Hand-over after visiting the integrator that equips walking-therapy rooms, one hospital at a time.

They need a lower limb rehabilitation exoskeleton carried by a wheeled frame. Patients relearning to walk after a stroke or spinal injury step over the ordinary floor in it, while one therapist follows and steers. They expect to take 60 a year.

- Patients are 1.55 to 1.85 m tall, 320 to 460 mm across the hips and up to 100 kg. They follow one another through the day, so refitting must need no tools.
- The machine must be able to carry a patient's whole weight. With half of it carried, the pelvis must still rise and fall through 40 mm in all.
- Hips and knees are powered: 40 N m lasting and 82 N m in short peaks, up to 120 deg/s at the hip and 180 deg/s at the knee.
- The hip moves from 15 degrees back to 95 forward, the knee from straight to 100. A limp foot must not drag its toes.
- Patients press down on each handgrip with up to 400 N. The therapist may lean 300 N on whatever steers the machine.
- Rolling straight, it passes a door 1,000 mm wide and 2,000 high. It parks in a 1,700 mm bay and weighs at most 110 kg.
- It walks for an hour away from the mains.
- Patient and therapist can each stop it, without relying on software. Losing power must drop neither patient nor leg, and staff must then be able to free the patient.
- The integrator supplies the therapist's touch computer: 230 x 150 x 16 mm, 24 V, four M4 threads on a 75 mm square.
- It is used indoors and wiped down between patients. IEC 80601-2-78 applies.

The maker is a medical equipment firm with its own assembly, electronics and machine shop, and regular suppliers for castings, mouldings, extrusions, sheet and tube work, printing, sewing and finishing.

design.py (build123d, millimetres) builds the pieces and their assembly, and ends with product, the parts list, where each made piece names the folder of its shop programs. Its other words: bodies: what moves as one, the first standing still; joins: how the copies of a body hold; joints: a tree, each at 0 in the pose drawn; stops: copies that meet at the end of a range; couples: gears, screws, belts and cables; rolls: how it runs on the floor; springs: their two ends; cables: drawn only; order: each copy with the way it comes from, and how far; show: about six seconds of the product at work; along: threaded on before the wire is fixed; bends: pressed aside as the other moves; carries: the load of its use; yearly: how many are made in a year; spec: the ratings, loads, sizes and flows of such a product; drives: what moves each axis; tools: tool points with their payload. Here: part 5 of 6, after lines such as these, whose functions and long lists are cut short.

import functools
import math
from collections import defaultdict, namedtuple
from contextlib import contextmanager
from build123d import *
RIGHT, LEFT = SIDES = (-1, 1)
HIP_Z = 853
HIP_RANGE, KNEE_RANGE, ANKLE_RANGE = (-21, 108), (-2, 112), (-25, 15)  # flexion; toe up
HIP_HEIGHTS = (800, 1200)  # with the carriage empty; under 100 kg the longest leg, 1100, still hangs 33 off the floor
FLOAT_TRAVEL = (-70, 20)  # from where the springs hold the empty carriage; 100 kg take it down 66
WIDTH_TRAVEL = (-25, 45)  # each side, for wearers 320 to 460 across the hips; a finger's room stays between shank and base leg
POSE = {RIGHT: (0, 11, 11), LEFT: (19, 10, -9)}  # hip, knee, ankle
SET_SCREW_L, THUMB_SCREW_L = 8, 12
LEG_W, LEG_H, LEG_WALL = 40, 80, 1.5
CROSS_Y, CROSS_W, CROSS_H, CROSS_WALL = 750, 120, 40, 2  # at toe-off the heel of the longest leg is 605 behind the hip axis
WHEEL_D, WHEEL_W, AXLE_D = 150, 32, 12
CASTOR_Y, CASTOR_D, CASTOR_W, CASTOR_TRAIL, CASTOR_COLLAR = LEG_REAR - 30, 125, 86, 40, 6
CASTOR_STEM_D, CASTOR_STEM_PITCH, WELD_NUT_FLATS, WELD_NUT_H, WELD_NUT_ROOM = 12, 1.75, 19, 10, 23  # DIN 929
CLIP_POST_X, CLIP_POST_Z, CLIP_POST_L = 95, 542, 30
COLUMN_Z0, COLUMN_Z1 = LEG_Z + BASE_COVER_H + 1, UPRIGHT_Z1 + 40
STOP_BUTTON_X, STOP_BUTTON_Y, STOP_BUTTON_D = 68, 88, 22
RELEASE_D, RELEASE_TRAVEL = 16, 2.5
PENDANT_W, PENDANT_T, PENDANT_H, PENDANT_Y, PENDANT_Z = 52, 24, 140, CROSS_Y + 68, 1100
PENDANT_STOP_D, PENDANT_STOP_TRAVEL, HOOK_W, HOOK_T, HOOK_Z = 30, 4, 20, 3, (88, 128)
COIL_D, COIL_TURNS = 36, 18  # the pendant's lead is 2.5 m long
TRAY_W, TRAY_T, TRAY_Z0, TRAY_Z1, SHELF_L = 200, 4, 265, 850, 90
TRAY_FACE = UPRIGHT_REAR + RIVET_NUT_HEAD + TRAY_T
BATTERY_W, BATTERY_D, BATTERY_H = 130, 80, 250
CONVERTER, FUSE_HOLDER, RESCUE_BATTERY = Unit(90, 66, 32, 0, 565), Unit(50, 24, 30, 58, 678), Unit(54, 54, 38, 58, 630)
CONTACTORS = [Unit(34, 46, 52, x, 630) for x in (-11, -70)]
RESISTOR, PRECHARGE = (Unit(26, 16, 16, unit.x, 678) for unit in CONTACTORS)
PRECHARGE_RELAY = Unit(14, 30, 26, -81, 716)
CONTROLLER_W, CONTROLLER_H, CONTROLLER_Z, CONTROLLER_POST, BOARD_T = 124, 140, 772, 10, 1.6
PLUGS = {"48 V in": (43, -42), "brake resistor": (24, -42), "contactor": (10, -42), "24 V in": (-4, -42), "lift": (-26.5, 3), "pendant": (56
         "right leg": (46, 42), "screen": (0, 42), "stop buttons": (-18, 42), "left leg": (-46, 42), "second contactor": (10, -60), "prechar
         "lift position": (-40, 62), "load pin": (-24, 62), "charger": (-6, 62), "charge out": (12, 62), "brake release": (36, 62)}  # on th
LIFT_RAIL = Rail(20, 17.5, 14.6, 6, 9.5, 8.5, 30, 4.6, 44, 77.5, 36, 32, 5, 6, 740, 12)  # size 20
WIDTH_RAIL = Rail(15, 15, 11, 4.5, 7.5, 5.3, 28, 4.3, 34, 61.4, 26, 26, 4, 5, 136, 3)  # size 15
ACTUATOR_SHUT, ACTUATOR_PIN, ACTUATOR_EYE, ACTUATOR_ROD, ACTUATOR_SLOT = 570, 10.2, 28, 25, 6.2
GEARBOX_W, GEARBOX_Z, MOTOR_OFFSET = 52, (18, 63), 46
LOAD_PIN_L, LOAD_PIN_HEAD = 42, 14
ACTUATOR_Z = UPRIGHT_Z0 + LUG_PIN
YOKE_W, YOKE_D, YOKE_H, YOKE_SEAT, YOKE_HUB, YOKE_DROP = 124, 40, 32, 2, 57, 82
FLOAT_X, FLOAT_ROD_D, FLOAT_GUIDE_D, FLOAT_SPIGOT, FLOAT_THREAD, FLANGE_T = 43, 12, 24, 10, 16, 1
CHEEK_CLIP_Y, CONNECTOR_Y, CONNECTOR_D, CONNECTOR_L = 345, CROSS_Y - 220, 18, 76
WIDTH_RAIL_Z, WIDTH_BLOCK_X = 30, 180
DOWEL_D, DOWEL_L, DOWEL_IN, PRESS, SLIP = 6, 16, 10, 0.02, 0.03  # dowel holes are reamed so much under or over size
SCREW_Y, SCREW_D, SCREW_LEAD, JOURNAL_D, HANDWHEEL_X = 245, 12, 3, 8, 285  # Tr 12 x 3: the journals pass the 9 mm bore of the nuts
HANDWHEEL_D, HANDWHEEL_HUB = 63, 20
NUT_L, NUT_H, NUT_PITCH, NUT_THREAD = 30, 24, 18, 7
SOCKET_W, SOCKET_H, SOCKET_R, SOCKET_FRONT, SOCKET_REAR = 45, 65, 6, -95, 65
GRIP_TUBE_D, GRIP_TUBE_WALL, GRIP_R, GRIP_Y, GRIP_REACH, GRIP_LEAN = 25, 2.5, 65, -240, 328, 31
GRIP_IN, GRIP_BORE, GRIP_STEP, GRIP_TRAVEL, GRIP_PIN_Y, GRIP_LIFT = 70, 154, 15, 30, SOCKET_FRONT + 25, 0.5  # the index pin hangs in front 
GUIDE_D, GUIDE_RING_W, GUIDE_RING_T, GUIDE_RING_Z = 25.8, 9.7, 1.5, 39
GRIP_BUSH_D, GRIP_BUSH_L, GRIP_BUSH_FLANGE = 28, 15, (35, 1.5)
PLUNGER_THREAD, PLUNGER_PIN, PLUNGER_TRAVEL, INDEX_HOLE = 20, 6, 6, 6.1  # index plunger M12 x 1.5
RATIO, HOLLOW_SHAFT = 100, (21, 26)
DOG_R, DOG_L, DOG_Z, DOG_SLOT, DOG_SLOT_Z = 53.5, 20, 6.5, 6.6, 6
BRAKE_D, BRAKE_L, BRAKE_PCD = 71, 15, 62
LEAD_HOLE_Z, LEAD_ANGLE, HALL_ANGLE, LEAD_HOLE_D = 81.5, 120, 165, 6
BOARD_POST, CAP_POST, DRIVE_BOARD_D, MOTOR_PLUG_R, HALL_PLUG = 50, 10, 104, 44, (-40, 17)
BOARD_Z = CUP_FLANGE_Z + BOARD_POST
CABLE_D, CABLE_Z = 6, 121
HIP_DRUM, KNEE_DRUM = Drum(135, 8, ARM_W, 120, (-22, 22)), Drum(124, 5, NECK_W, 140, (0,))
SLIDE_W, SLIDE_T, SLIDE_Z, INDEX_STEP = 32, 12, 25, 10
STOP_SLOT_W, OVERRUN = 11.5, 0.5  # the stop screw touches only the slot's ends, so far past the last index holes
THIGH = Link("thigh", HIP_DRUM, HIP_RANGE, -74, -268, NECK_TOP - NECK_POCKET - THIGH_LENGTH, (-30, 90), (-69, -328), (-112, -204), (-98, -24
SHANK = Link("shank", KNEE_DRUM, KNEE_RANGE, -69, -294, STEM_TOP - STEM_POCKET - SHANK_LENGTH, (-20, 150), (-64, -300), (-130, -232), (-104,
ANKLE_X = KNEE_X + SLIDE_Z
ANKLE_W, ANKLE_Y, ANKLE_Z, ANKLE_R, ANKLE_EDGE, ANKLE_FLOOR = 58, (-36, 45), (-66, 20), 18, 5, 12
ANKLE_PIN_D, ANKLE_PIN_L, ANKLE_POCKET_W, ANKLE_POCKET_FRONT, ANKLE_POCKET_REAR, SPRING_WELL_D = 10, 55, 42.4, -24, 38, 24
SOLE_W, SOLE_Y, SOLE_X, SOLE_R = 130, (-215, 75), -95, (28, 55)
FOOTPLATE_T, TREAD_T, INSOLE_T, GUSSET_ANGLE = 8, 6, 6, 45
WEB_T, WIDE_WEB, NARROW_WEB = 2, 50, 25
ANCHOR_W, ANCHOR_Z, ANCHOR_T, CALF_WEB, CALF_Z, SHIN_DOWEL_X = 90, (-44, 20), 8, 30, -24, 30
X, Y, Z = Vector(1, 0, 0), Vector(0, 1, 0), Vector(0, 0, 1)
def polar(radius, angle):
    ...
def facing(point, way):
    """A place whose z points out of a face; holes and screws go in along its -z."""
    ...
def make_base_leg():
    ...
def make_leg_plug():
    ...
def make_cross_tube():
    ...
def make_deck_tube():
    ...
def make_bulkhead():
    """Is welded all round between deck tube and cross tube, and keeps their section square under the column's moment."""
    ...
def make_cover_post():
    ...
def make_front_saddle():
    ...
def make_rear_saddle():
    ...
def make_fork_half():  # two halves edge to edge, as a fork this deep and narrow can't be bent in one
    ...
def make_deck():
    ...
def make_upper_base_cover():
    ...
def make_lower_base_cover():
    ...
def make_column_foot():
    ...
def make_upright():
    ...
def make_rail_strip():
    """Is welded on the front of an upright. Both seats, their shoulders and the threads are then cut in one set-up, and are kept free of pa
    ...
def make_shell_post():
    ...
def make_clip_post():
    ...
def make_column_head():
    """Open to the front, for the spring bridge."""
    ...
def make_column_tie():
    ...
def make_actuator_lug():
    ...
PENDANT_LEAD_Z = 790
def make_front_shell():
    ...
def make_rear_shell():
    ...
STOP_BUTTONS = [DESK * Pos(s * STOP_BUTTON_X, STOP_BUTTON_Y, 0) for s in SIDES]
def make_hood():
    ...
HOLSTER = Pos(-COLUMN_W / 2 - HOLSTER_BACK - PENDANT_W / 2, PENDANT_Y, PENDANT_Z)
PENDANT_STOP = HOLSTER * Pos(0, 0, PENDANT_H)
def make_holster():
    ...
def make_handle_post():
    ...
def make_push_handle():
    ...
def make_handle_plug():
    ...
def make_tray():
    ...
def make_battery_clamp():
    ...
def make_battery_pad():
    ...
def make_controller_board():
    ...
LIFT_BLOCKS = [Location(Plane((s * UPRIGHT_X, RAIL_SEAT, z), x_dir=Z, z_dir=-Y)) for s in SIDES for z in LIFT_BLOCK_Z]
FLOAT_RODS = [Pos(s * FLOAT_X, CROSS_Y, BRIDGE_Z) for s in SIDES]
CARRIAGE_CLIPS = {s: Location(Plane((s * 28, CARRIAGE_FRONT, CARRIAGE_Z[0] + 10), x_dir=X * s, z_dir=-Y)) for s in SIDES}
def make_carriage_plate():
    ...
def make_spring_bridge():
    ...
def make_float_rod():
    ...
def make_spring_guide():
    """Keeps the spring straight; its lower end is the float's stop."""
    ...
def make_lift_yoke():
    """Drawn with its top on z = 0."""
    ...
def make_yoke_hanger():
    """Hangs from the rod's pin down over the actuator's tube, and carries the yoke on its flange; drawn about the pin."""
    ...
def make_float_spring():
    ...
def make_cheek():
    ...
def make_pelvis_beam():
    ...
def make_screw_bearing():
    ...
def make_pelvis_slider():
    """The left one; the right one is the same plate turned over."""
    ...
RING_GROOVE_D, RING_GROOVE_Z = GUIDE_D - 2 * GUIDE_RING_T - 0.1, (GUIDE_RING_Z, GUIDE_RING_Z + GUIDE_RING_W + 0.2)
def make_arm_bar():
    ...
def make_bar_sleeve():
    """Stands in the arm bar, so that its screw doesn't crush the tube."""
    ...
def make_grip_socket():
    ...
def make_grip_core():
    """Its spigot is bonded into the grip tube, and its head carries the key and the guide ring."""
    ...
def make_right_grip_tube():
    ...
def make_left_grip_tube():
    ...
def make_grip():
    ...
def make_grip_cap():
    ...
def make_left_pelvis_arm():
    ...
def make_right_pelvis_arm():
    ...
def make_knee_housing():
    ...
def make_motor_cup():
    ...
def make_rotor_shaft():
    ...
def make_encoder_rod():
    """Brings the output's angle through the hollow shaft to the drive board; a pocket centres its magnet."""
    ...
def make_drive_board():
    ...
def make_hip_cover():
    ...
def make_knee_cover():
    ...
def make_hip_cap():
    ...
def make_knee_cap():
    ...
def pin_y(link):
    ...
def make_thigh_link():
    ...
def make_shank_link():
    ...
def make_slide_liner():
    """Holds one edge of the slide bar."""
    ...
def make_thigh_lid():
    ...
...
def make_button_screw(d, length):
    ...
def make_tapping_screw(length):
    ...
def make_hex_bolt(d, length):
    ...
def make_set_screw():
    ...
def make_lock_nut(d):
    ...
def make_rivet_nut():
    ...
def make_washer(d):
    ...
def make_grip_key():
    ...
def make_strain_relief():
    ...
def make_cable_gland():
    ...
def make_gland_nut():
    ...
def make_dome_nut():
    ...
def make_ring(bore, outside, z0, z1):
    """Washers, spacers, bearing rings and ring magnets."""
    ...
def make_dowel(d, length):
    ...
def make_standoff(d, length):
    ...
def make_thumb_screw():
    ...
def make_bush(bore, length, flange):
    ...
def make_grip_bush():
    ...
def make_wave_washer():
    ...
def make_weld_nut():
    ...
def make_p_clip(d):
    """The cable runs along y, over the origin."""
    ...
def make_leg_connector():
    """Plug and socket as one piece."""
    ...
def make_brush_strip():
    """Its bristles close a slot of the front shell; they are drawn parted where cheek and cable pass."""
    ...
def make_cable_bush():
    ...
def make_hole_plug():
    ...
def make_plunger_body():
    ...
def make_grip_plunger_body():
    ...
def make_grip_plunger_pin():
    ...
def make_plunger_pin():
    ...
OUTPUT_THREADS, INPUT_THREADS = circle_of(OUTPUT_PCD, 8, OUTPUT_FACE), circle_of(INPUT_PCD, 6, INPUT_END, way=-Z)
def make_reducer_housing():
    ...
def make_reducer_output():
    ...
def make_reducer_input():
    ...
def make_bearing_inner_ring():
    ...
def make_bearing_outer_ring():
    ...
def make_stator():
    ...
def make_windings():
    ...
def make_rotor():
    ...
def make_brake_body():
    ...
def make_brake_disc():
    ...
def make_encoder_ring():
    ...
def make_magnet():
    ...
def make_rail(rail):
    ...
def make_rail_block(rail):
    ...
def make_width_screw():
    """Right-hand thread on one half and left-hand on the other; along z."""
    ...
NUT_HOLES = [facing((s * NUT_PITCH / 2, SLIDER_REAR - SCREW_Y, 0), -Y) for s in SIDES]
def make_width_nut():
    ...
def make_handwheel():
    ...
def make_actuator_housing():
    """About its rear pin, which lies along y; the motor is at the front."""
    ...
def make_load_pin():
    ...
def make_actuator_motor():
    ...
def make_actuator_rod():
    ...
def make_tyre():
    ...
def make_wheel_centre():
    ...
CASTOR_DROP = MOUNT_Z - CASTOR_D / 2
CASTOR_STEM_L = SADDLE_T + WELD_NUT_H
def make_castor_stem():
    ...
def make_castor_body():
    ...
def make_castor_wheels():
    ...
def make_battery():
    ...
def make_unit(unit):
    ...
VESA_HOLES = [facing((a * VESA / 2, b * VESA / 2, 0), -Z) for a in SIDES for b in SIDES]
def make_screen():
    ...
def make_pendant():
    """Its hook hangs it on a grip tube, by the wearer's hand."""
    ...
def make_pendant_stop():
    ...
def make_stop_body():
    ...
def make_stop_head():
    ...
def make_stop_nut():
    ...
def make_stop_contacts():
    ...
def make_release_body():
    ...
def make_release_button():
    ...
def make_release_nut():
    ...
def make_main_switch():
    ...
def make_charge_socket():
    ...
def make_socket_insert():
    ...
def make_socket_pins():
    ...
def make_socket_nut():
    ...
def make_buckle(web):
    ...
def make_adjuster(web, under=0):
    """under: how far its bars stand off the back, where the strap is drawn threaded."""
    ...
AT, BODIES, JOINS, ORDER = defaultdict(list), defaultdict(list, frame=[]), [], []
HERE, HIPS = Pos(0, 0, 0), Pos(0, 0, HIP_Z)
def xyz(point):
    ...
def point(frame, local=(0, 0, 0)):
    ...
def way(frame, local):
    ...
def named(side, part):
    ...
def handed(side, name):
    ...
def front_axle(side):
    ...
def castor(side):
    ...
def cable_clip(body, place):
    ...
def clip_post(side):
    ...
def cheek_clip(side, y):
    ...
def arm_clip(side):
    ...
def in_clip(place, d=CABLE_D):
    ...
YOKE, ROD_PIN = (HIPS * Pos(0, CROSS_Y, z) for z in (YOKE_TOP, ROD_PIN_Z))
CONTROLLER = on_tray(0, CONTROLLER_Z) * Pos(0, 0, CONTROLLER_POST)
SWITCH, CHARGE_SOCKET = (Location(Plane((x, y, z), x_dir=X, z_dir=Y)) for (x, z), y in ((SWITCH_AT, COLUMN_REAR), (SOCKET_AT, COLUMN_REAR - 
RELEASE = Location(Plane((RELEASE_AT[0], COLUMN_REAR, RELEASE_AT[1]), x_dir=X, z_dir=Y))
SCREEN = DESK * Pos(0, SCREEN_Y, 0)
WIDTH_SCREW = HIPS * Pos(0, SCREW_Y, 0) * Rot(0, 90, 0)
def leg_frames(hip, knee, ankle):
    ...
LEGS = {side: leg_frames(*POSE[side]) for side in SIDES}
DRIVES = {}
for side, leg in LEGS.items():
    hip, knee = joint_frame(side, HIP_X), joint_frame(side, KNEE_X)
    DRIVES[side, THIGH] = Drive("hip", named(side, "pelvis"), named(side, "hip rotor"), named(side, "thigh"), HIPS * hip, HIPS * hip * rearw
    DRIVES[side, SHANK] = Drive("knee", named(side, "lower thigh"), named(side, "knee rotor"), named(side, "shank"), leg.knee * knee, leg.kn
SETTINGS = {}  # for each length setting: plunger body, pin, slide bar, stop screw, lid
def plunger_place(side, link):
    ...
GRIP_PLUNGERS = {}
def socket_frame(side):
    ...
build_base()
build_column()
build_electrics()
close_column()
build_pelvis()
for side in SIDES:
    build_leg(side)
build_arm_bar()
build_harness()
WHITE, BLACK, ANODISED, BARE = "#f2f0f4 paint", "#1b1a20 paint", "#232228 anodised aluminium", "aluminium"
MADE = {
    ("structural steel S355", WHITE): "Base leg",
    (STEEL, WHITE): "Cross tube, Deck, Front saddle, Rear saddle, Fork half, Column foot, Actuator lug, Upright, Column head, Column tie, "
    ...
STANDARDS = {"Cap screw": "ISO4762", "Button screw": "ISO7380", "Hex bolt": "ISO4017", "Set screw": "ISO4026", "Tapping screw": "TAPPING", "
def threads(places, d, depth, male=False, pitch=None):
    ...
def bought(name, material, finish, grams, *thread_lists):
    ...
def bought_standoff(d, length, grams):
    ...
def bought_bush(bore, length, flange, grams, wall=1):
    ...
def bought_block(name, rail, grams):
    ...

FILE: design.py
REDUCER = "strain wave reducer, hollow unit 20, 100 to 1, 40 N m, bore 21"  # 82 N m repeated peak, 147 momentary, efficiency 65%
MOTOR = "frameless torque motor 70 x 10, bore 40, 0.75 N m, Hall sensors"  # 0.75 N m continuous at 7.2 A, 48 V and 3500 rpm; 2.1 N m peak
BRAKE = "slim spring-applied brake 1.2 N m, 24 V 7 W, bore 18, 71 x 15"
LIFT = "electric linear actuator for patient lifts 24 V, 3000 N, 10 mm/s, stroke 400, push only, limit switches, potentiometer, hand lowering, eyes turned 90 degrees"
LIFT_GUIDE, WIDTH_GUIDE = "profile rail and carriage 20, standard, 740 long, 17.8 kN", "profile rail and carriage 15, standard, 136 long, 11.4 kN"
LEAD_SCREW = "lead screw Tr 12 x 3, right and left hand, ends machined, with two block nuts, self-locking"
PLUNGER = "index plunger M12x1.5, pin 6, travel 6, no rest position"
GRIP_PLUNGER = f"{PLUNGER}, all stainless steel"
WHEEL, CASTOR = "solid wheel 150 x 32, bore 12, ball-bearing, rubber, 100 kg", "twin wheel castor 125 with stem M12 x 15 and foot brake, 110 kg"
STOP, SOCKET = "emergency stop button 22 mm, 40 mm head, twist release, 2 NC", "GX aviation connector, 16 mm panel socket, 3 pins, 125 V, 7 A"
PENDANT = "hand control, four keys and lamp, 24 V, with emergency stop, twist release, 2 NC, hook and coiled lead 2.5 m"
PUSH_BUTTON = "panel push button 16 mm, momentary, flush, 3 A"
BOUGHT = {
    "Reducer housing": bought(REDUCER, "alloy steel", "grey steel", 938),
    "Reducer output": bought(REDUCER, "bearing steel", "bright steel", 276, threads(OUTPUT_THREADS, 4, 6)),
    "Reducer input": bought(REDUCER, "alloy steel", "bright steel", 120, threads(INPUT_THREADS, 3, 4.5)),
    "Motor stator": bought(MOTOR, "laminated silicon steel", "steel", 89),
    "Motor windings": bought(MOTOR, "copper, potted", "copper", 103),
    "Motor rotor": bought(MOTOR, "steel ring with neodymium magnets", "nickel", 72),
    "Bearing inner ring": {"bought": "BEARING 6804"},
    "Bearing outer ring": {"bought": "BEARING 6804"},
    "Wave washer": {**bought("wave spring washer 31.6 x 26.4 x 0.4, 50 N", "spring steel", "blackened steel", 0.74), "flexible": True},
    "Hardened dowel 6x20": bought("hardened dowel pin 6 m6 x 20, steel, ISO 8734", "hardened steel, 60 HRC", "ground steel", 4.44),
    "Brake body": bought(BRAKE, "steel", "zinc steel", 290),
    "Brake disc": bought(BRAKE, "steel", "blackened steel", 45),
    "Encoder ring": bought("magnetic encoder ring 32 x 3, bore 18 with flat, 44 poles on its face", "ferrite on steel", "dark grey plastic", 10),
    "Encoder magnet": {"bought": "MAGNET 6x2.5"},
    "Actuator housing": bought(LIFT, "aluminium and zinc", "aluminium", 1207),
    "Actuator motor": bought(LIFT, "steel", "black paint", 525),
    "Actuator rod": bought(LIFT, "stainless steel", "chrome", 998),
    "Load pin": bought("load measuring pin 10 x 42, M10, 3 kN, 24 V, output 0 to 10 V", "stainless steel", "stainless steel", 50, threads([Pos(0, 0, -ACTUATOR_EYE)], 10, LOAD_PIN_L - ACTUATOR_EYE, True)),
    "Lift rail": bought(LIFT_GUIDE, "bearing steel", "ground steel", 1635),
    "Lift block": bought_block(LIFT_GUIDE, LIFT_RAIL, 300),
    "Width rail": bought(WIDTH_GUIDE, "bearing steel", "ground steel", 197),
    "Width block": bought_block(WIDTH_GUIDE, WIDTH_RAIL, 180),
    "Width screw": bought(LEAD_SCREW, "stainless steel", "stainless steel", 430),
    "Width nut": bought(LEAD_SCREW, "bronze", "bronze", 135, threads(NUT_HOLES, 4, NUT_THREAD)),
    "Handwheel": bought("star knob 63, bore 8, hub tapped M5", "aluminium", "black paint", 95, threads([facing((13, 0, HANDWHEEL_HUB / 2), X)], 5, 9)),
    "Float bush": bought_bush(FLOAT_ROD_D, 15, 20, 1.1),
    "Screw bush": bought_bush(JOURNAL_D, 15, 15, 0.8),
    "Ankle bush": bought_bush(ANKLE_PIN_D, 15, 18, 1),
    "Grip bush": bought_bush(GRIP_TUBE_D, GRIP_BUSH_L + GRIP_BUSH_FLANGE[1], GRIP_BUSH_FLANGE[0], 3.7, 1.5),
    "Guide ring": {**bought("guide band 9.7 x 1.5, cut to length", "filled ptfe", "dark grey plastic", 2.4), "flexible": True},
    "Brush strip": {**bought("self-adhesive brush strip, nylon bristles 24 long", "pa6", "grey plastic", 41), "flexible": True},
    "Cable clip": bought("nylon P-clip 6 mm, 10 wide, M4, black", "pa6", "black plastic", 0.65),
    "Connector clip": bought("nylon P-clip 18 mm, 12 wide, M5, black", "pa6", "black plastic", 1.78),
    "Leg connector": bought("keyed inline connector, 2 power poles 20 A and 4 signal poles, 60 V, IP67", "pa6", "black plastic", 26),
    "Weld nut": bought("hexagon weld nut DIN929 M12", "steel", WHITE, 14, threads([Pos(0, 0, WELD_NUT_H)], CASTOR_STEM_D, WELD_NUT_H, pitch=CASTOR_STEM_PITCH)),
    "Cable bush": bought("cable bush for a 6 mm hole, bore 4.4", "rubber", "black rubber", 0.2),
    "Hole plug": bought("domed plug for a 15 mm hole", "ldpe", "grey plastic", 0.8),
    "Float washer": bought("large or penny washer ISO7093 M6, 18 x 1.6, zinc steel", "steel", "zinc steel", 2.8),
    "Bar washer": bought("large or penny washer ISO7093 M8, 24 x 2, zinc steel", "steel", "zinc steel", 6.2),
    "Rivet nut": bought("blind rivet nut M5, flat head, sheet 0.5-3, steel", "zinc steel", "zinc steel", 2, threads([Pos(0, 0, -6.5)], 5, 5.5)),
    "Grip key": bought("parallel key DIN6885 C 8 x 7 x 32, with a hole for its screw", "steel C45", "bright steel", 12.5),
    "Strain relief": bought("strain relief bushing, hole 11.1 x 10, round cord 6", "pa6", "black plastic", 1.2),
    "Cable gland": {"bought": "GLAND M12"},
    "Gland nut": {"bought": "ISO4035 M12x1.5"},
    "Plunger body": bought(PLUNGER, "zinc steel", "zinc steel", 16, threads([Pos(0, 0, -1)], 12, PLUNGER_THREAD - 1, True)),
    "Plunger pin": bought(PLUNGER, "steel pin, blackened, with a pa6 knob", "black", 16),
    "Grip plunger body": bought(GRIP_PLUNGER, "stainless steel 303", "stainless steel", 50, threads([Pos(0, 0, -1)], 12, PLUNGER_THREAD - 1, True)),
    "Grip plunger pin": bought(GRIP_PLUNGER, "stainless steel 303", "stainless steel", 74),
    "Thumb screw": bought("knurled thumb screw M5 x 12, with collar, head 20 x 11.5", "stainless steel 303", "blackened steel", 15.7, threads([HERE], 5, THUMB_SCREW_L, True)),
    "Standoff M3x10": bought_standoff(3, 10, 2.2),
    "Standoff M3x50": bought_standoff(3, 50, 11.1),
    "Tyre": bought(WHEEL, "rubber", "#6e6c70 rubber", 215),
    "Wheel centre": bought(WHEEL, "pa6", "#d9d7dc plastic", 230),
    "Wheel sleeve": bought(WHEEL, "steel", "zinc steel", 44),
    "Castor stem": bought(CASTOR, "steel", "zinc steel", 105, threads([Pos(0, 0, CASTOR_STEM_L)], CASTOR_STEM_D, CASTOR_STEM_L, True, CASTOR_STEM_PITCH)),
    "Castor body": bought(CASTOR, "pa6", "#e4e2e7 plastic", 380),
    "Castor wheels": bought(CASTOR, "polyurethane on pa6", "#8a888e plastic", 480),
    "Battery": bought("lithium-ion battery pack 48 V, 12 Ah, 30 A, with protection board and thermistor", "cells in a pc case", "#2a3a5c plastic", 3400),
    "Converter": bought("dc-dc converter 48 V to 24 V, 10 A, 240 W, remote on/off", "aluminium", "aluminium", 340),
    "Contactor": bought("dc contactor 60 V, 50 A, coil 24 V 2 W", "pa6", "black plastic", 120),
    "Fuse holder": bought("fuse block, three ways, with blade fuses 20 A, 7.5 A and 3 A, 58 V", "pa6", "black plastic", 50),
    "Precharge resistor": bought("aluminium-housed resistor 47 ohm, 25 W", "aluminium", "gold", 14),
    "Precharge relay": bought("flange-mounted dc relay 60 V, 3 A, 1 NO, coil 24 V 0.5 W", "pa6", "black plastic", 22),
    "Rescue battery": bought("primary lithium battery pack 24 V, 1.5 Ah, with resettable fuse", "cells in a pc case", "#2a3a5c plastic", 160),
    "Brake resistor": bought("aluminium-housed resistor 22 ohm, 25 W", "aluminium", "gold", 14),
    "Screen": bought("touch panel computer 10 inch, 24 V 12 W, VESA 75", "glass and abs", "#15151a plastic", 750, threads(VESA_HOLES, 4, 8)),
    "Pendant": bought(PENDANT, "abs", "#dfe8e2 plastic", 210),
    "Pendant stop": bought(PENDANT, "pa6", "red plastic", 8),
    "Stop body": bought(STOP, "pa6", "yellow plastic", 14, threads([Pos(0, 0, -0.5)], STOP_BUTTON_D, 12.5, True, 1.5)),
    "Stop head": bought(STOP, "pa6", "red plastic", 14),
    "Stop nut": bought(STOP, "pa6", "grey plastic", 4, threads([Pos(0, 0, -2)], STOP_BUTTON_D, 6, pitch=1.5)),
    "Stop contacts": bought(STOP, "pa6", "grey plastic", 28),
    "Release body": bought(PUSH_BUTTON, "stainless steel 304", "stainless steel", 13.7, threads([HERE], RELEASE_D, 15, True, 1)),
    "Release button": bought(PUSH_BUTTON, "stainless steel 304", "stainless steel", 2.3),
    "Release nut": bought(PUSH_BUTTON, "nickel brass", "nickel", 2.4, threads([Pos(0, 0, -2)], RELEASE_D, 3, pitch=1)),
    "Main switch": {"bought": "SWITCH rocker"},
    "Charge socket": bought(SOCKET, "zinc alloy, nickel plated", "nickel", 9.6, threads([Pos(0, 0, 11.5)], 16, 11.5, True, 1)),
    "Socket insert": bought(SOCKET, "phenolic", "black plastic", 1.2),
    "Socket pins": bought(SOCKET, "brass, silver plated", "brass", 1.4),
    "Socket nut": bought(SOCKET, "brass, nickel plated", "nickel", 1.4, threads([Pos(0, 0, 4)], 16, 2, pitch=1)),
    # the halves of a side-release buckle are drawn as one piece
    "Belt buckle": bought("side-release buckle 50 mm, acetal, dark grey", "pom", "#3a3840 plastic", 24),
    "Harness buckle": bought("side-release buckle 25 mm, acetal, dark grey", "pom", "#2c2b31 plastic", 7),
    "Belt adjuster": bought("ladder-lock buckle 50 mm, acetal", "pom", "#3a3840 plastic", 6),
    "Cuff buckle": bought("side-release buckle 50 mm, acetal, grey", "pom", "#8d8b92 plastic", 24),
    "Calf buckle": bought("side-release buckle 30 mm, acetal, dark grey", "pom", "#2c2b31 plastic", 10),
    "Strap adjuster": bought("ladder-lock buckle 25 mm, acetal, light grey", "pom", "#cfcdd2 plastic", 2),
}
PIECES = {
    **{name: {"folder": name.lower().replace(" ", "_"), "material": material, "finish": finish} for (material, finish), names in MADE.items() for name in names.split(", ")},
    **{name: {"bought": name.replace(kind, standard)} for name in AT for kind, standard in STANDARDS.items() if name.startswith(kind)},
    **BOUGHT,
}

# ======================================================================== axes
JOINTS, STOPS, COUPLES, SPRINGS, MOTORS = [], [], [], [], []
CLEAR = {"lift": 200}  # the feet are lifted off the floor for the settings and the ankle's swing
# By their stops hip and knee have their whole range with the leg forward, though the controller narrows it; behind, the heel clears the base cover by 30 or more through the gait at every leg length.


def axis(kind, on, moves, frame, direction, span=None, name=None, **words):
    JOINTS.append({"name": name or moves, "type": kind, "on": on, "moves": moves, "at": point(frame), "axis": way(frame, direction), **({"range": list(span)} if span else {}), **words})
    return JOINTS[-1]["name"]


def ends(joint, span, *pairs):
    STOPS.extend({"joint": joint, "at": at, "between": list(pair)} for at, pair in zip(span, pairs) if pair)


def of(body, name):
    return [piece for piece in BODIES[body] if piece.rsplit("-", 1)[0] == name]


def from_pose(span, value):
    return [limit - value for limit in span]


def plunger_axis(on, moves, place, pair):
    return axis("slide", on, moves, place, Z, (0, PLUNGER_TRAVEL), holds_by=list(pair))

axis("slide", "frame", "yoke", YOKE, Z, from_pose(HIP_HEIGHTS, HIP_Z), "lift")
MOTORS.append({"joint": "lift", "by": ["Actuator housing-1", "Actuator rod-1"], "rated": 3000, "peak": 3000, "speed": 10, "brake": True})
axis("slide", "yoke", "carriage", HIPS * LIFT_BLOCKS[0], X, FLOAT_TRAVEL, "float", after=CLEAR)
ends("float", FLOAT_TRAVEL, ("Spring guide-1", "Float bush-1"), ("Float washer-1", "Float bush-2"))
SCREW_TURNS = [travel / SCREW_LEAD * 360 for travel in WIDTH_TRAVEL]
axis("hinge", "carriage", "width screw", WIDTH_SCREW, Z, SCREW_TURNS, "width", holds_by=["Width screw-1", "Width nut-1"])
ends("width", SCREW_TURNS, ("Width block-2", "Dowel 6x24-1"), ("Width block-2", "Screw bearing-1"))
axis("slide", "frame", "brake release", RELEASE, -Z, (0, RELEASE_TRAVEL), holds_by=["Release body-1", "Release button-1"])
axis("slide", "frame", "pendant stop", PENDANT_STOP, -Z, (0, PENDANT_STOP_TRAVEL), holds_by=["Pendant-1", "Pendant stop-1"])

for n, side in enumerate(SIDES, 1):
    pelvis, foot, lower, grip = (named(side, part) for part in ("pelvis", "foot", "lower shank", "grip"))
    axis("hinge", "frame", named(side, "wheel"), front_axle(side), Z * -side)
    axis("hinge", "frame", named(side, "castor"), castor(side), Z)
    axis("hinge", named(side, "castor"), named(side, "castor wheels"), castor(side) * Pos(0, CASTOR_TRAIL, -CASTOR_DROP), -X)
    axis("slide", "frame", named(side, "stop"), STOP_BUTTONS[n - 1], -Z, (0, 5), holds_by=[f"Stop body-{n}", f"Stop head-{n}"])
    axis("slide", "carriage", pelvis, HIPS * Pos(side * WIDTH_BLOCK_X, SCREW_Y, 0), X * side, WIDTH_TRAVEL)
    COUPLES.append({"follows": pelvis, "drive": "width", "ratio": SCREW_LEAD / 360, "between": [f"Width nut-{n}", "Width screw-1"], "unit": True})
    SPRINGS.append({"copy": f"Float spring-{n}", "from": ["yoke", point(YOKE, (side * FLOAT_X, 0, -YOKE_SEAT))], "to": ["carriage", point(HIPS * FLOAT_RODS[n - 1])]})

    for link, angle, flexion, speed in ((THIGH, POSE[side][0], -1, 120), (SHANK, POSE[side][1], 1, 180)):
        drive, setting = DRIVES[side, link], SETTINGS[side, link]
        joint = axis("hinge", drive.fixed, drive.moving, drive.housing, Z * side * flexion, from_pose(link.swing, angle), named(side, drive.name))
        ends(joint, from_pose(link.swing, angle), *[of(drive.fixed, "Hardened dowel 6x20") + of(drive.moving, f"{link.name.capitalize()} link")] * 2)
        axis("hinge", drive.fixed, drive.rotor, drive.housing, Z * side * flexion)
        COUPLES.append({"follows": drive.rotor, "drive": joint, "ratio": -RATIO, "between": of(drive.rotor, "Reducer input") + of(drive.moving, "Reducer output"), "unit": True})
        MOTORS.append({"joint": joint, "by": of(drive.fixed, "Motor stator") + of(drive.rotor, "Motor rotor"), "rated": 40, "peak": 82, "speed": speed, "brake": True})
        pin = plunger_axis(drive.moving, named(side, f"{link.name} pin"), plunger_place(side, link), setting["plunger"])
        travel = (link.travel[0] - OVERRUN, link.travel[1] + OVERRUN)
        length = axis("slide", drive.moving, named(side, f"lower {link.name}"), drive.link * Pos(0, pin_y(link), SLIDE_Z), -Y, travel, named(side, f"{link.name} length"),
                      after={**CLEAR, pin: PLUNGER_TRAVEL}, holds_by=[setting["plunger"][1], setting["bar"]])
        ends(length, travel, *[(setting["stop"], setting["lid"])] * 2)

    swing, shoe, stem = from_pose(ANKLE_RANGE, POSE[side][2]), LEGS[side].foot * Pos(side * ANKLE_X, 0, 0), LEGS[side].ankle * Pos(side * ANKLE_X, 0, 0)
    ankle = axis("hinge", lower, foot, stem, -X, swing, named(side, "ankle"), after=CLEAR, holds_by="load")  # the wearer's foot moves it against the toe spring
    ends(ankle, swing, *[(f"Ankle stem-{n}", f"Ankle housing-{n}")] * 2)
    seat, fitted = toe_spring_seats(side)
    SPRINGS.append({"copy": handed(side, "toe spring-1"), "from": [foot, point(shoe * seat)], "to": [lower, point(shoe * seat, Z * fitted)]})

    tube = handed(side, "grip tube-1")
    pin = plunger_axis("carriage", named(side, "grip pin"), socket_frame(side) * facing((0, GRIP_PIN_Y, -SOCKET_H / 2), -Z), GRIP_PLUNGERS[side])
    reach = axis("slide", "carriage", grip, socket_frame(side) * Pos(0, 0, GRIP_LIFT), -Y, (-GRIP_TRAVEL, GRIP_TRAVEL), named(side, "grip reach"),
                 after={pin: PLUNGER_TRAVEL}, holds_by=[GRIP_PLUNGERS[side][1], tube])
    ends(reach, (-GRIP_TRAVEL, GRIP_TRAVEL), *[(f"Grip key-{n}", f"Grip socket-{n}")] * 2)


# ======================================================================== cables
def cable(d, *runs, finish="black rubber"):
    """runs: a body, a frame, and the points in it that the cable passes."""
    path = [(body, Vector(point(frame, p))) for body, frame, *points in runs for p in points]
    legs = [(b - a).normalized() for (_, a), (_, b) in zip(path, path[1:])]
    ways = [(a + b).normalized() for a, b in zip(legs[:1] + legs, legs + legs[-1:])]
    return {"d": d, "finish": finish, "through": [[body, xyz(at), xyz(heading)] for (body, at), heading in zip(path, ways)]}


def wire(d, *points, finish="black rubber"):
    return cable(d, ("frame", HERE, *points), finish=finish)


def sided(side, *points):
    return [(side * x, y, z) for x, y, z in points]


def radial(angle, *rows):
    return [(*polar(radius, angle), z) for radius, z in rows]


def cap_entry(side, angle):
    return radial(side * angle, (92, CABLE_Z), (74, CABLE_Z), (50, CABLE_Z))


def plug(name, way, across=0):
    """The last stretch of a lead into its plug on the controller board; way: 1 if it comes from above, -1 from below."""
    x, y = PLUGS[name]
    return [point(CONTROLLER, (x + across, y + way * along, BOARD_T + up)) for along, up in ((24, 36), (7, 28), (0, 8))]


def column(*points):
    """Points whose y counts from the middle of the uprights."""
    return [(x, CROSS_Y + y, z) for x, y, z in points]


def terminal(unit, x=0, z=0):
    """The last stretch of a lead to a boxed part on the tray."""
    return [(unit.x + x, TRAY_FACE + unit.d + out, unit.z + z) for out in (22, 0)]


def through(place, along):
    return [in_clip(place) + along * s * 8 for s in SIDES]


CABLES = []
for side in SIDES:
    hip, knee, (lower_hole, upper_hole) = DRIVES[side, THIGH], DRIVES[side, SHANK], HIP_DRUM.cable_holes
    connector = in_clip(cheek_clip(side, CONNECTOR_Y), CONNECTOR_D)
    # between its clips on upright and carriage the cable hangs in a loop of 33 mm radius, in front of all that moves
    CABLES.append(cable(CABLE_D, ("frame", HERE, *plug(named(side, "leg"), 0)[:0:-1], *sided(side, *column((68, 98, 812), (104, 86, 790), (121, 50, 730), (123, -10, 640), (123, -47, 593), (113, -62, 571))),
                                  *through(clip_post(side) * Pos(0, 0, CLIP_POST_L), -Z), *sided(side, *column((106, -66, 430), (106, -68, 352), (96, -71, 328), (72, -76, 319)))),
                        ("carriage", HERE, *sided(side, *column((49, -80, 328), (39, -82, 352), (39, -82, 430))), *through(HIPS * CARRIAGE_CLIPS[side], Z)),
                        ("carriage", HIPS, *sided(side, *column((40, -82, -82), (42, -89, -63), (44, -108, -56), (54, -145, -58)))),
                        ("carriage", HERE, connector + Y * (CONNECTOR_L / 2 + 8), connector + Y * CONNECTOR_L / 2)))
    CABLES.append(cable(CABLE_D, ("carriage", HERE, connector - Y * CONNECTOR_L / 2, connector - Y * (CONNECTOR_L / 2 + 8), *through(cheek_clip(side, CHEEK_CLIP_Y), -Y)),
                        ("carriage", HIPS, *sided(side, (74, 308, -62), (135, 305, -100), (220, 335, -80))),
                        (hip.fixed, HIPS, *sided(side, (274, 345, 5), (282, 295, 64), (282, 245, 71))), (hip.fixed, HERE, *through(arm_clip(side), -Y)),
                        (hip.fixed, HIPS, *sided(side, (296, 168, 67), (328, 130, 53))), (hip.fixed, hip.stack, *cap_entry(side, upper_hole))))
    # the loops at hip and knee have slack for full flexion and for the longest thigh
    CABLES.append(cable(CABLE_D, (hip.fixed, hip.stack, *cap_entry(side, lower_hole)[::-1]), (hip.fixed, HIPS, *sided(side, (338, 135, -55), (326, 168, -92))),
                        (hip.moving, HIPS * Rot(-POSE[side][0] / 2, 0, 0), *sided(side, (304, 150, -128), (286, 104, -116))),
                        (hip.moving, hip.link * cable_inlet(side), Z * 22, Z * 6, Z * -10),
                        (hip.moving, LEGS[side].thigh, *sided(side, (280, 14, -104), (280, 3, -130), (278, 0, -200), (280, 0, -236), (288, 0, -254))),
                        (hip.moving, hip.link * CABLE_OUT, Z * -10, Z * 6),
                        (hip.moving, LEGS[side].thigh, *sided(side, (340, 10, -259), (349, 45, -256), (349, 96, -266))),
                        (knee.fixed, LEGS[side].thigh, *sided(side, (344, 112, -296), (338, 88, -312), (335, 62, -308))), (knee.fixed, knee.stack, *cap_entry(side, 0))))
    for drive in (hip, knee):
        CABLES.append(cable(4, (drive.fixed, drive.stack, *radial(LEAD_ANGLE, (30, LEAD_HOLE_Z), (39, LEAD_HOLE_Z)), *radial(108, (49, 84)), *radial(92, (46, 94)), *radial(90, (MOTOR_PLUG_R, BOARD_Z - 6)))))
        CABLES.append(cable(3, (drive.fixed, drive.stack, *radial(HALL_ANGLE, (30, LEAD_HOLE_Z), (39, LEAD_HOLE_Z), (49, 90)), *radial(160, (46, 102)), (*HALL_PLUG, BOARD_Z - 3))))
        CABLES.append(cable(2.5, (drive.fixed, drive.stack, *radial(240, (BRAKE_D / 2, 103), (39, 103), (45, 108), (45, BOARD_Z - 1)))))

RED = "red plastic"
FIRST, SECOND = CONTACTORS
BATTERY_TOP = TRAY_Z0 + BATTERY_H


def from_battery(x):
    return column((x, 98, BATTERY_TOP), (x, 100, BATTERY_TOP + 25))


def behind(place, x, depth):
    """The last stretch of a lead to a part in the rear shell."""
    return [point(place, (x, 0, -depth - out)) for out in (22, 0)]


def to_lift(x, z):
    """Down beside the left upright, to the actuator's foot."""
    return column((x - 30, 104, 730), (x - 4, 80, 640), (x, 48, 480), (x, 44, z + 44), (x, 12, z + 4), (x - 8, -36, z), (72, -46, z))


def coiled(start, end):
    """The turns of a coiled lead round the line between two points."""
    line, count = Vector(end) - Vector(start), 6 * COIL_TURNS
    frame = Location(Plane(start, x_dir=Y, z_dir=line))
    return [point(frame, (*polar(COIL_D / 2, 60 * k), line.length * k / count)) for k in range(count + 1)]


def stop_terminal(button, y):
    return [point(STOP_BUTTONS[button], (0, y, z)) for z in (-78, -47)]


CABLES += [
    wire(4, *from_battery(56), *column((72, 112, 620), (78, 104, 664)), *terminal(FUSE_HOLDER, 18, -6), finish=RED),
    wire(4, *terminal(FUSE_HOLDER, -16, -6)[::-1], *column((22, 112, 660)), *terminal(FIRST, 9, 15), finish=RED),
    wire(4, *terminal(FIRST, -9, 15)[::-1], *terminal(SECOND, 9, 15), finish=RED),
    wire(4, *terminal(SECOND, -9, 15)[::-1], *column((-66, 114, 690)), *plug("48 V in", -1, 3.6)[1:], finish=RED),
    wire(4, *from_battery(-56), *column((-44, 122, 620), (-40, 104, 690)), *plug("48 V in", -1, -3.6)),
    wire(2, *terminal(SECOND, 9, 19)[::-1], *terminal(PRECHARGE, 10), finish=RED),
    wire(2, *terminal(PRECHARGE, -10)[::-1], *terminal(PRECHARGE_RELAY, 3, -10), finish=RED),
    wire(2, *terminal(PRECHARGE_RELAY, -3, -4)[::-1], *column((-86, 108, 680)), *terminal(SECOND, -9, 19), finish=RED),
    wire(3, *terminal(PRECHARGE_RELAY, 0, 9)[::-1], *column((-62, 94, 717)), *plug("precharge", 0)[1:]),
    wire(3, *terminal(FIRST, 0, -14)[::-1], *column((-10, 126, 650), (-10, 112, 710)), *plug("contactor", 0)[1:]),
    wire(3, *terminal(SECOND, 0, -14)[::-1], *column((-46, 130, 650), (-20, 100, 694)), *plug("second contactor", -1)[1:]),
    wire(4, *terminal(FUSE_HOLDER, 0, -6)[::-1], *column((50, 102, 630)), *terminal(CONVERTER, 32, 8), finish=RED),
    wire(3, *terminal(FUSE_HOLDER, 0, 6)[::-1], *column((30, 118, 740), (-20, 120, 850)), *behind(SWITCH, 2, 17), finish=RED),
    wire(3, *behind(SWITCH, -2, 17)[::-1], *column((-40, 124, 840), (-30, 138, 640)), *terminal(CONVERTER, -25, 12), finish=RED),
    wire(3, *from_battery(-20), *terminal(CONVERTER, -20, -12)),
    wire(5, *terminal(CONVERTER, 14, 14)[::-1], *column((14, 122, 630), (10, 112, 700)), *plug("24 V in", -1)[1:]),
    wire(3, *terminal(RESISTOR)[::-1], *plug("brake resistor", -1)),
    wire(5, *behind(CHARGE_SOCKET, 0, 10)[::-1], *column((14, 100, 860)), *plug("charger", 1)[1:]),
    wire(3, *plug("charge out", 0)[:0:-1], *column((10, 108, 800), (66, 110, 716)), *terminal(FUSE_HOLDER, 16, 6), finish=RED),
    wire(3, *terminal(RESCUE_BATTERY, 10, 10)[::-1], *column((70, 130, 700), (30, 118, 1010)), *behind(RELEASE, 4, 33), finish=RED),
    wire(3, *behind(RELEASE, -4, 33)[::-1], *column((-20, 100, 1010), (-30, 90, 900)), *plug("brake release", 1, -1.25), finish=RED),
    wire(3, *terminal(RESCUE_BATTERY, -10, 10)[::-1], *column((30, 132, 700), (-30, 110, 810)), *plug("brake release", 0, 1.25)[1:]),
    wire(5, *plug("lift", 0)[:0:-1], *column((52, 102, 766)), *to_lift(114, 310), *column((GEARBOX_W / 2, -46, 310))),
    wire(4, *plug("lift position", 0)[:0:-1], *column((66, 108, 816)), *to_lift(121, 296), *column((GEARBOX_W / 2, -42, 296))),
    wire(4, *plug("load pin", 0)[:0:-1], *column((56, 116, 816)), *to_lift(128, 274), *column((36, -56, 270), (10, -56, ACTUATOR_Z), (0, -40, ACTUATOR_Z), (0, -ACTUATOR_EYE / 2 - LOAD_PIN_HEAD, ACTUATOR_Z))),
    wire(5, *plug("screen", 1)[::-1], *column((-4, 74, 900), (0, 62, COLUMN_Z1 - 70), (0, 52, COLUMN_Z1 + 10)), point(SCREEN, (0, 16, -24)), point(SCREEN, Z * -8), point(SCREEN)),
    wire(4, *plug("stop buttons", 1, -2.5)[::-1], *column((24, 86, 900), (14, 100, 1100)), *stop_terminal(1, 14)),
    wire(4, *stop_terminal(1, -14)[::-1], *stop_terminal(0, -14)),
    wire(4, *stop_terminal(0, 14)[::-1], *column((-10, 100, 1100), (12, 88, 900)), *plug("stop buttons", 1, 2.5)),
    wire(5, point(HOLSTER), point(HOLSTER, Z * -25), *column((-200, 63, 1020), (-300, 50, 955), (-318, 68, 905)), *coiled(*column((-285, 68, 885), (-285, 68, 775))),
         *column((-235, 80, 778)), *[(x, PENDANT_Y, PENDANT_LEAD_Z) for x in (-175, -145, -115)], *plug("pendant", 0)[1:], finish="white plastic"),
]

GAIT = [(20, 4, 0), (17, 15, -2), (10, 15, 5), (0, 9, 9), (-10, 6, 14), (-17, 13, 14), (-12, 36, 12), (6, 62, 10), (25, 54, 8), (26, 22, 6)]  # hip, knee, ankle from heel strike to late swing
STRIDE, SUPPORT, SOLE_GAP = 1100, 50, 5


def sole_height(angles):
    foot = leg_frames(*angles).foot
    return min(point(foot, (0, y, ANKLE_Z[0] - FOOTPLATE_T - TREAD_T))[2] for y in SOLE_Y)


def gait_step(k):
    """The pelvis rises and falls on the float springs, so that the standing foot stays at the floor."""
    legs = {LEFT: GAIT[k % len(GAIT)], RIGHT: GAIT[(k + len(GAIT) // 2) % len(GAIT)]}
    move = {"float": round(SOLE_GAP - SUPPORT - min(map(sole_height, legs.values()))), "roll": round((k + 1) * STRIDE / len(GAIT))}
    for side, angles in legs.items():
        move.update({named(side, joint): value - pose for joint, value, pose in zip(("hip", "knee", "ankle"), angles, POSE[side])})
    return {"move": move, "seconds": 0.3 if k else 0.8, "steady": k > 0}


SHOW = [{"move": {"lift": 160, "width": 3600}, "seconds": 1.2}, {"move": {"lift": SUPPORT, "width": 0}, "seconds": 1}, *[gait_step(k) for k in range(3 * len(GAIT) // 2 + 1)]]

if __name__ == "__main__":
    deck_tube = make_deck_tube()
    deck = make_deck()
    bulkhead = make_bulkhead()
    cross_tube = make_cross_tube()
    cover_post = make_cover_post()
    base_leg = make_base_leg()
    front_saddle = make_front_saddle()
    rear_saddle = make_rear_saddle()
    weld_nut = make_weld_nut()
    lower_base_cover = make_lower_base_cover()
    button_screw_m5x8 = make_button_screw(5, 8)
    upper_base_cover = make_upper_base_cover()
    leg_plug = make_leg_plug()
    fork_half = make_fork_half()
    button_screw_m6x8 = make_button_screw(6, 8)
    tyre = make_tyre()
    wheel_centre = make_wheel_centre()
    wheel_sleeve = make_ring(AXLE_D + 0.1, AXLE_D + 6, -LEG_W / 2, LEG_W / 2)
    hex_bolt_m12x55 = make_hex_bolt(12, 55)
    dome_nut_m12 = make_dome_nut()
    castor_stem = make_castor_stem()
    castor_body = make_castor_body()
    castor_wheels = make_castor_wheels()
    column_foot = make_column_foot()
    actuator_lug = make_actuator_lug()
    upright = make_upright()
    rail_strip = make_rail_strip()
    clip_post = make_clip_post()
    shell_post = make_shell_post()
    column_head = make_column_head()
    column_tie = make_column_tie()
    rivet_nut = make_rivet_nut()
    cap_screw_m8x16 = make_cap_screw(8, 16)
    handle_post = make_handle_post()
    button_screw_m10x30 = make_button_screw(10, 30)
    lift_rail = make_rail(LIFT_RAIL)
    cap_screw_m5x16 = make_cap_screw(5, 16)
    cable_clip = make_p_clip(CABLE_D)
    button_screw_m4x10 = make_button_screw(4, 10)
    lift_block = make_rail_block(LIFT_RAIL)
    actuator_housing = make_actuator_housing()
    actuator_motor = make_actuator_motor()
    actuator_rod = make_actuator_rod()
    yoke_hanger = make_yoke_hanger()
    lift_yoke = make_lift_yoke()
    float_bush = make_bush(FLOAT_ROD_D, 15, 20)
    float_rod = make_float_rod()
    spring_guide = make_spring_guide()
    float_spring = make_float_spring()
    spring_bridge = make_spring_bridge()
    cap_screw_m6x40 = make_cap_screw(6, 40)
    float_washer = make_washer(6)
    cap_screw_m6x12 = make_cap_screw(6, 12)
    button_screw_m10x55 = make_button_screw(10, 55)
    lock_nut_m10 = make_lock_nut(10)
    load_pin = make_load_pin()
    carriage_plate = make_carriage_plate()
    cheek = make_cheek()
    dowel_6x16 = make_dowel(6, 16)
    cap_screw_m8x25 = make_cap_screw(8, 25)
    tray = make_tray()
    button_screw_m5x20 = make_button_screw(5, 20)
    battery = make_battery()
    battery_clamp = make_battery_clamp()
    battery_pad = make_battery_pad()
    converter = make_unit(CONVERTER)
    contactor = make_unit(CONTACTORS[0])
    fuse_holder = make_unit(FUSE_HOLDER)
    brake_resistor = make_unit(RESISTOR)
    precharge_resistor = make_unit(PRECHARGE)
    precharge_relay = make_unit(PRECHARGE_RELAY)
    rescue_battery = make_unit(RESCUE_BATTERY)
    button_screw_m4x6 = make_button_screw(4, 6)
    standoff_m3x10 = make_standoff(3, 10)
    controller_board = make_controller_board()
    button_screw_m3x6 = make_button_screw(3, 6)
    front_shell = make_front_shell()
    hole_plug = make_hole_plug()
    brush_strip = make_brush_strip()
    rear_shell = make_rear_shell()
    main_switch = make_main_switch()
    charge_socket = make_charge_socket()
    socket_insert = make_socket_insert()
    socket_pins = make_socket_pins()
    socket_nut = make_socket_nut()
    release_body = make_release_body()
    release_button = make_release_button()
    release_nut = make_release_nut()
    cable_gland = make_cable_gland()
    gland_nut = make_gland_nut()
    holster = make_holster()
    tapping_screw_2_9x9_5 = make_tapping_screw(9.5)
    hood = make_hood()
    screen = make_screen()
    button_screw_m4x8 = make_button_screw(4, 8)
    stop_body = make_stop_body()
    stop_head = make_stop_head()
    stop_nut = make_stop_nut()
    stop_contacts = make_stop_contacts()
    pendant = make_pendant()
    pendant_stop = make_pendant_stop()
    push_handle = make_push_handle()
    button_screw_m8x16 = make_button_screw(8, 16)
    handle_plug = make_handle_plug()
    pelvis_beam = make_pelvis_beam()
    width_rail = make_rail(WIDTH_RAIL)
    dowel_6x24 = make_dowel(6, 24)
    width_block = make_rail_block(WIDTH_RAIL)
    width_nut = make_width_nut()
    width_screw = make_width_screw()
    screw_bearing = make_screw_bearing()
    screw_bush = make_bush(JOURNAL_D, 15, 15)
    cap_screw_m5x30 = make_cap_screw(5, 30)
    handwheel = make_handwheel()
    set_screw_m5x8 = make_set_screw()
    pelvis_slider = make_pelvis_slider()
    cap_screw_m4x16 = make_cap_screw(4, 16)
    cap_screw_m4x22 = make_cap_screw(4, 22)
    cap_screw_m8x30 = make_cap_screw(8, 30)
    connector_clip = make_p_clip(CONNECTOR_D)
    leg_connector = make_leg_connector()
    button_screw_m5x14 = make_button_screw(5, 14)
    right_pelvis_arm = make_right_pelvis_arm()
    hardened_dowel_6x20 = make_dowel(DOWEL_D, DOG_L)
    reducer_housing = make_reducer_housing()
    reducer_output = make_reducer_output()
    reducer_input = make_reducer_input()
    cap_screw_m3x16 = make_cap_screw(3, 16)
    rotor_shaft = make_rotor_shaft()
    cap_screw_m3x18 = make_cap_screw(3, 18)
    motor_rotor = make_rotor()
    bearing_inner_ring = make_bearing_inner_ring()
    bearing_outer_ring = make_bearing_outer_ring()
    wave_washer = make_wave_washer()
    motor_cup = make_motor_cup()
    motor_stator = make_stator()
    motor_windings = make_windings()
    cable_bush = make_cable_bush()
    brake_body = make_brake_body()
    brake_disc = make_brake_disc()
    cap_screw_m3x20 = make_cap_screw(3, 20)
    encoder_ring = make_encoder_ring()
    standoff_m3x50 = make_standoff(3, 50)
    drive_board = make_drive_board()
    hip_cover = make_hip_cover()
    button_screw_m3x8 = make_button_screw(3, 8)
    hip_cap = make_hip_cap()
    strain_relief = make_strain_relief()
    thigh_link = make_thigh_link()
    slide_liner = make_slide_liner()
    thigh_lid = make_thigh_lid()
    thigh_slide = make_thigh_slide()
    encoder_rod = make_encoder_rod()
    cap_screw_m4x10 = make_cap_screw(4, 10)
    encoder_magnet = make_magnet()
    cap_screw_m4x12 = make_cap_screw(4, 12)
    knee_housing = make_knee_housing()
    knee_cover = make_knee_cover()
    knee_cap = make_knee_cap()
    shank_link = make_shank_link()
    shank_lid = make_shank_lid()
    shank_slide = make_shank_slide()
    ankle_housing = make_ankle_housing()
    ankle_stem = make_ankle_stem()
    ankle_bush = make_bush(ANKLE_PIN_D, 15, 18)
    button_screw_m10x12 = make_button_screw(10, 12)
    dowel_10x55 = make_dowel(10, 55)
    right_toe_spring = make_right_toe_spring()
    footplate = make_footplate()
    button_screw_m6x20 = make_button_screw(6, 20)
    heel_cup = make_heel_cup()
    tapping_screw_2_9x16 = make_tapping_screw(16)
    instep_flap = make_instep_flap()
    strap_adjuster = make_adjuster(NARROW_WEB, WEB_T)
    instep_strap = make_instep_strap()
    strap_bar = make_strap_bar()
    toe_flap = make_toe_flap()
    toe_strap = make_toe_strap()
    button_screw_m4x14 = make_button_screw(4, 14)
    tread = make_tread()
    insole = make_insole()
    plunger_body = make_plunger_body()
    plunger_pin = make_plunger_pin()
    right_thigh_inner_shell = make_right_thigh_inner_shell()
    button_screw_m3x20 = make_button_screw(3, 20)
    right_thigh_outer_shell = make_right_thigh_outer_shell()
    right_thigh_panel = make_right_thigh_panel()
    right_shank_inner_shell = make_right_shank_inner_shell()
    right_shank_outer_shell = make_right_shank_outer_shell()
    shank_panel = make_shank_panel()
    cuff_holder = make_cuff_holder()
    holder_lid = make_holder_lid()
    button_screw_m4x30 = make_button_screw(4, 30)
    thigh_bracket = make_thigh_bracket()
    thumb_screw = make_thumb_screw()
    cuff_shell = make_cuff_shell()
    thigh_anchor = make_thigh_anchor()
    thigh_strap = make_thigh_strap()
    thigh_pad = make_thigh_pad()
    right_cuff_flap = make_right_cuff_flap()
    cuff_buckle = make_buckle(WIDE_WEB)
    shin_bracket = make_shin_bracket()
    shin_plate = make_shin_plate()
    calf_anchor = make_calf_anchor()
    button_screw_m6x22 = make_button_screw(6, 22)
    shin_pad = make_shin_pad()
    calf_strap = make_calf_strap()
    calf_buckle = make_buckle(CALF_WEB)
    cap_screw_m6x30 = make_cap_screw(6, 30)
    left_pelvis_arm = make_left_pelvis_arm()
    left_toe_spring = make_left_toe_spring()
    left_thigh_inner_shell = make_left_thigh_inner_shell()
    left_thigh_outer_shell = make_left_thigh_outer_shell()
    left_thigh_panel = make_left_thigh_panel()
    left_shank_inner_shell = make_left_shank_inner_shell()
    left_shank_outer_shell = make_left_shank_outer_shell()
    left_cuff_flap = make_left_cuff_flap()

    arm_bar = make_arm_bar()
    bar_sleeve = make_bar_sleeve()
    bar_washer = make_washer(8)
    cap_screw_m8x65 = make_cap_screw(8, 65)
    grip_socket = make_grip_socket()
    grip_bush = make_grip_bush()
    button_screw_m6x16 = make_button_screw(6, 16)
    right_grip_tube = make_right_grip_tube()
    grip_core = make_grip_core()
    guide_ring = make_ring(RING_GROOVE_D, RING_GROOVE_D + 2 * GUIDE_RING_T, 0, GUIDE_RING_W)
    grip = make_grip()
    grip_cap = make_grip_cap()
    grip_key = make_grip_key()
    cap_screw_m3x10 = make_cap_screw(3, 10)
    grip_plunger_body = make_grip_plunger_body()
    grip_plunger_pin = make_grip_plunger_pin()
    left_grip_tube = make_left_grip_tube()
    back_plate = make_back_plate()
    back_pad = make_back_pad()
    rear_belt = make_rear_belt()
    lumbar_pad = make_lumbar_pad()
    front_belt = make_front_belt()
    belly_pad = make_belly_pad()
    upper_binding = make_upper_binding()
    lower_binding = make_lower_binding()
    belt_adjuster = make_adjuster(WIDE_WEB)
    shoulder_strap = make_shoulder_strap()
    shoulder_pad = make_shoulder_pad()
    right_side_strap = make_right_side_strap()
    harness_buckle = make_buckle(NARROW_WEB)
    right_chest_strap = make_right_chest_strap()
    belt_buckle = make_buckle(WIDE_WEB)
    left_side_strap = make_left_side_strap()
    left_chest_strap = make_left_chest_strap()
    assembly = Compound(children=[
        AT["Deck tube"][0] * deck_tube,  # Deck tube-1
        AT["Deck"][0] * deck,  # Deck-1
        *[place * bulkhead for place in AT["Bulkhead"]],  # Bulkhead
        *[place * cross_tube for place in AT["Cross tube"]],  # Cross tube
        *[place * cover_post for place in AT["Cover post"]],  # Cover post
        *[place * base_leg for place in AT["Base leg"]],  # Base leg
        *[place * front_saddle for place in AT["Front saddle"]],  # Front saddle
        *[place * rear_saddle for place in AT["Rear saddle"]],  # Rear saddle
        *[place * weld_nut for place in AT["Weld nut"]],  # Weld nut
        AT["Lower base cover"][0] * lower_base_cover,  # Lower base cover-1
        *[place * button_screw_m5x8 for place in AT["Button screw M5x8"]],  # Button screw M5x8
        AT["Upper base cover"][0] * upper_base_cover,  # Upper base cover-1
        *[place * leg_plug for place in AT["Leg plug"]],  # Leg plug
        *[place * fork_half for place in AT["Fork half"]],  # Fork half
        *[place * button_screw_m6x8 for place in AT["Button screw M6x8"]],  # Button screw M6x8
        *[place * tyre for place in AT["Tyre"]],  # Tyre
        *[place * wheel_centre for place in AT["Wheel centre"]],  # Wheel centre
        *[place * wheel_sleeve for place in AT["Wheel sleeve"]],  # Wheel sleeve
        *[place * hex_bolt_m12x55 for place in AT["Hex bolt M12x55"]],  # Hex bolt M12x55
        *[place * dome_nut_m12 for place in AT["Dome nut M12"]],  # Dome nut M12
        *[place * castor_stem for place in AT["Castor stem"]],  # Castor stem
        *[place * castor_body for place in AT["Castor body"]],  # Castor body
        *[place * castor_wheels for place in AT["Castor wheels"]],  # Castor wheels
        AT["Column foot"][0] * column_foot,  # Column foot-1
        AT["Actuator lug"][0] * actuator_lug,  # Actuator lug-1
        *[place * upright for place in AT["Upright"]],  # Upright
        *[place * rail_strip for place in AT["Rail strip"]],  # Rail strip
        *[place * clip_post for place in AT["Clip post"]],  # Clip post
        *[place * shell_post for place in AT["Shell post"]],  # Shell post
        AT["Column head"][0] * column_head,  # Column head-1
        AT["Column tie"][0] * column_tie,  # Column tie-1
        *[place * rivet_nut for place in AT["Rivet nut"]],  # Rivet nut
        *[place * cap_screw_m8x16 for place in AT["Cap screw M8x16"]],  # Cap screw M8x16
        *[place * handle_post for place in AT["Handle post"]],  # Handle post
        *[place * button_screw_m10x30 for place in AT["Button screw M10x30"]],  # Button screw M10x30
        *[place * lift_rail for place in AT["Lift rail"]],  # Lift rail
        *[place * cap_screw_m5x16 for place in AT["Cap screw M5x16"]],  # Cap screw M5x16
        *[place * cable_clip for place in AT["Cable clip"]],  # Cable clip
        *[place * button_screw_m4x10 for place in AT["Button screw M4x10"]],  # Button screw M4x10
        *[place * lift_block for place in AT["Lift block"]],  # Lift block
        AT["Actuator housing"][0] * actuator_housing,  # Actuator housing-1
        AT["Actuator motor"][0] * actuator_motor,  # Actuator motor-1
        AT["Actuator rod"][0] * actuator_rod,  # Actuator rod-1
        AT["Yoke hanger"][0] * yoke_hanger,  # Yoke hanger-1
        AT["Lift yoke"][0] * lift_yoke,  # Lift yoke-1
        *[place * float_bush for place in AT["Float bush"]],  # Float bush
        *[place * float_rod for place in AT["Float rod"]],  # Float rod
        *[place * spring_guide for place in AT["Spring guide"]],  # Spring guide
        *[place * float_spring for place in AT["Float spring"]],  # Float spring
        AT["Spring bridge"][0] * spring_bridge,  # Spring bridge-1
        *[place * cap_screw_m6x40 for place in AT["Cap screw M6x40"]],  # Cap screw M6x40
        *[place * float_washer for place in AT["Float washer"]],  # Float washer
        *[place * cap_screw_m6x12 for place in AT["Cap screw M6x12"]],  # Cap screw M6x12
        AT["Button screw M10x55"][0] * button_screw_m10x55,  # Button screw M10x55-1
        *[place * lock_nut_m10 for place in AT["Lock nut M10"]],  # Lock nut M10
        AT["Load pin"][0] * load_pin,  # Load pin-1
        AT["Carriage plate"][0] * carriage_plate,  # Carriage plate-1
        *[place * cheek for place in AT["Cheek"]],  # Cheek
        *[place * dowel_6x16 for place in AT["Dowel 6x16"]],  # Dowel 6x16
        *[place * cap_screw_m8x25 for place in AT["Cap screw M8x25"]],  # Cap screw M8x25
        AT["Tray"][0] * tray,  # Tray-1
        *[place * button_screw_m5x20 for place in AT["Button screw M5x20"]],  # Button screw M5x20
        AT["Battery"][0] * battery,  # Battery-1
        AT["Battery clamp"][0] * battery_clamp,  # Battery clamp-1
        AT["Battery pad"][0] * battery_pad,  # Battery pad-1
        AT["Converter"][0] * converter,  # Converter-1
        *[place * contactor for place in AT["Contactor"]],  # Contactor
        AT["Fuse holder"][0] * fuse_holder,  # Fuse holder-1
        AT["Brake resistor"][0] * brake_resistor,  # Brake resistor-1
        AT["Precharge resistor"][0] * precharge_resistor,  # Precharge resistor-1
        AT["Precharge relay"][0] * precharge_relay,  # Precharge relay-1
        AT["Rescue battery"][0] * rescue_battery,  # Rescue battery-1
        *[place * button_screw_m4x6 for place in AT["Button screw M4x6"]],  # Button screw M4x6
        *[place * standoff_m3x10 for place in AT["Standoff M3x10"]],  # Standoff M3x10
        AT["Controller board"][0] * controller_board,  # Controller board-1
        *[place * button_screw_m3x6 for place in AT["Button screw M3x6"]],  # Button screw M3x6
        AT["Front shell"][0] * front_shell,  # Front shell-1
        *[place * hole_plug for place in AT["Hole plug"]],  # Hole plug
        *[place * brush_strip for place in AT["Brush strip"]],  # Brush strip
        AT["Rear shell"][0] * rear_shell,  # Rear shell-1
        AT["Main switch"][0] * main_switch,  # Main switch-1
        AT["Charge socket"][0] * charge_socket,  # Charge socket-1
        AT["Socket insert"][0] * socket_insert,  # Socket insert-1
        AT["Socket pins"][0] * socket_pins,  # Socket pins-1
        AT["Socket nut"][0] * socket_nut,  # Socket nut-1
        AT["Release body"][0] * release_body,  # Release body-1
        AT["Release button"][0] * release_button,  # Release button-1
        AT["Release nut"][0] * release_nut,  # Release nut-1
        AT["Cable gland"][0] * cable_gland,  # Cable gland-1
        AT["Gland nut"][0] * gland_nut,  # Gland nut-1
        AT["Holster"][0] * holster,  # Holster-1
        *[place * tapping_screw_2_9x9_5 for place in AT["Tapping screw 2.9x9.5"]],  # Tapping screw 2.9x9.5
        AT["Hood"][0] * hood,  # Hood-1
        AT["Screen"][0] * screen,  # Screen-1
        *[place * button_screw_m4x8 for place in AT["Button screw M4x8"]],  # Button screw M4x8
        *[place * stop_body for place in AT["Stop body"]],  # Stop body
        *[place * stop_head for place in AT["Stop head"]],  # Stop head
        *[place * stop_nut for place in AT["Stop nut"]],  # Stop nut
        *[place * stop_contacts for place in AT["Stop contacts"]],  # Stop contacts
        AT["Pendant"][0] * pendant,  # Pendant-1
        AT["Pendant stop"][0] * pendant_stop,  # Pendant stop-1
        AT["Push handle"][0] * push_handle,  # Push handle-1
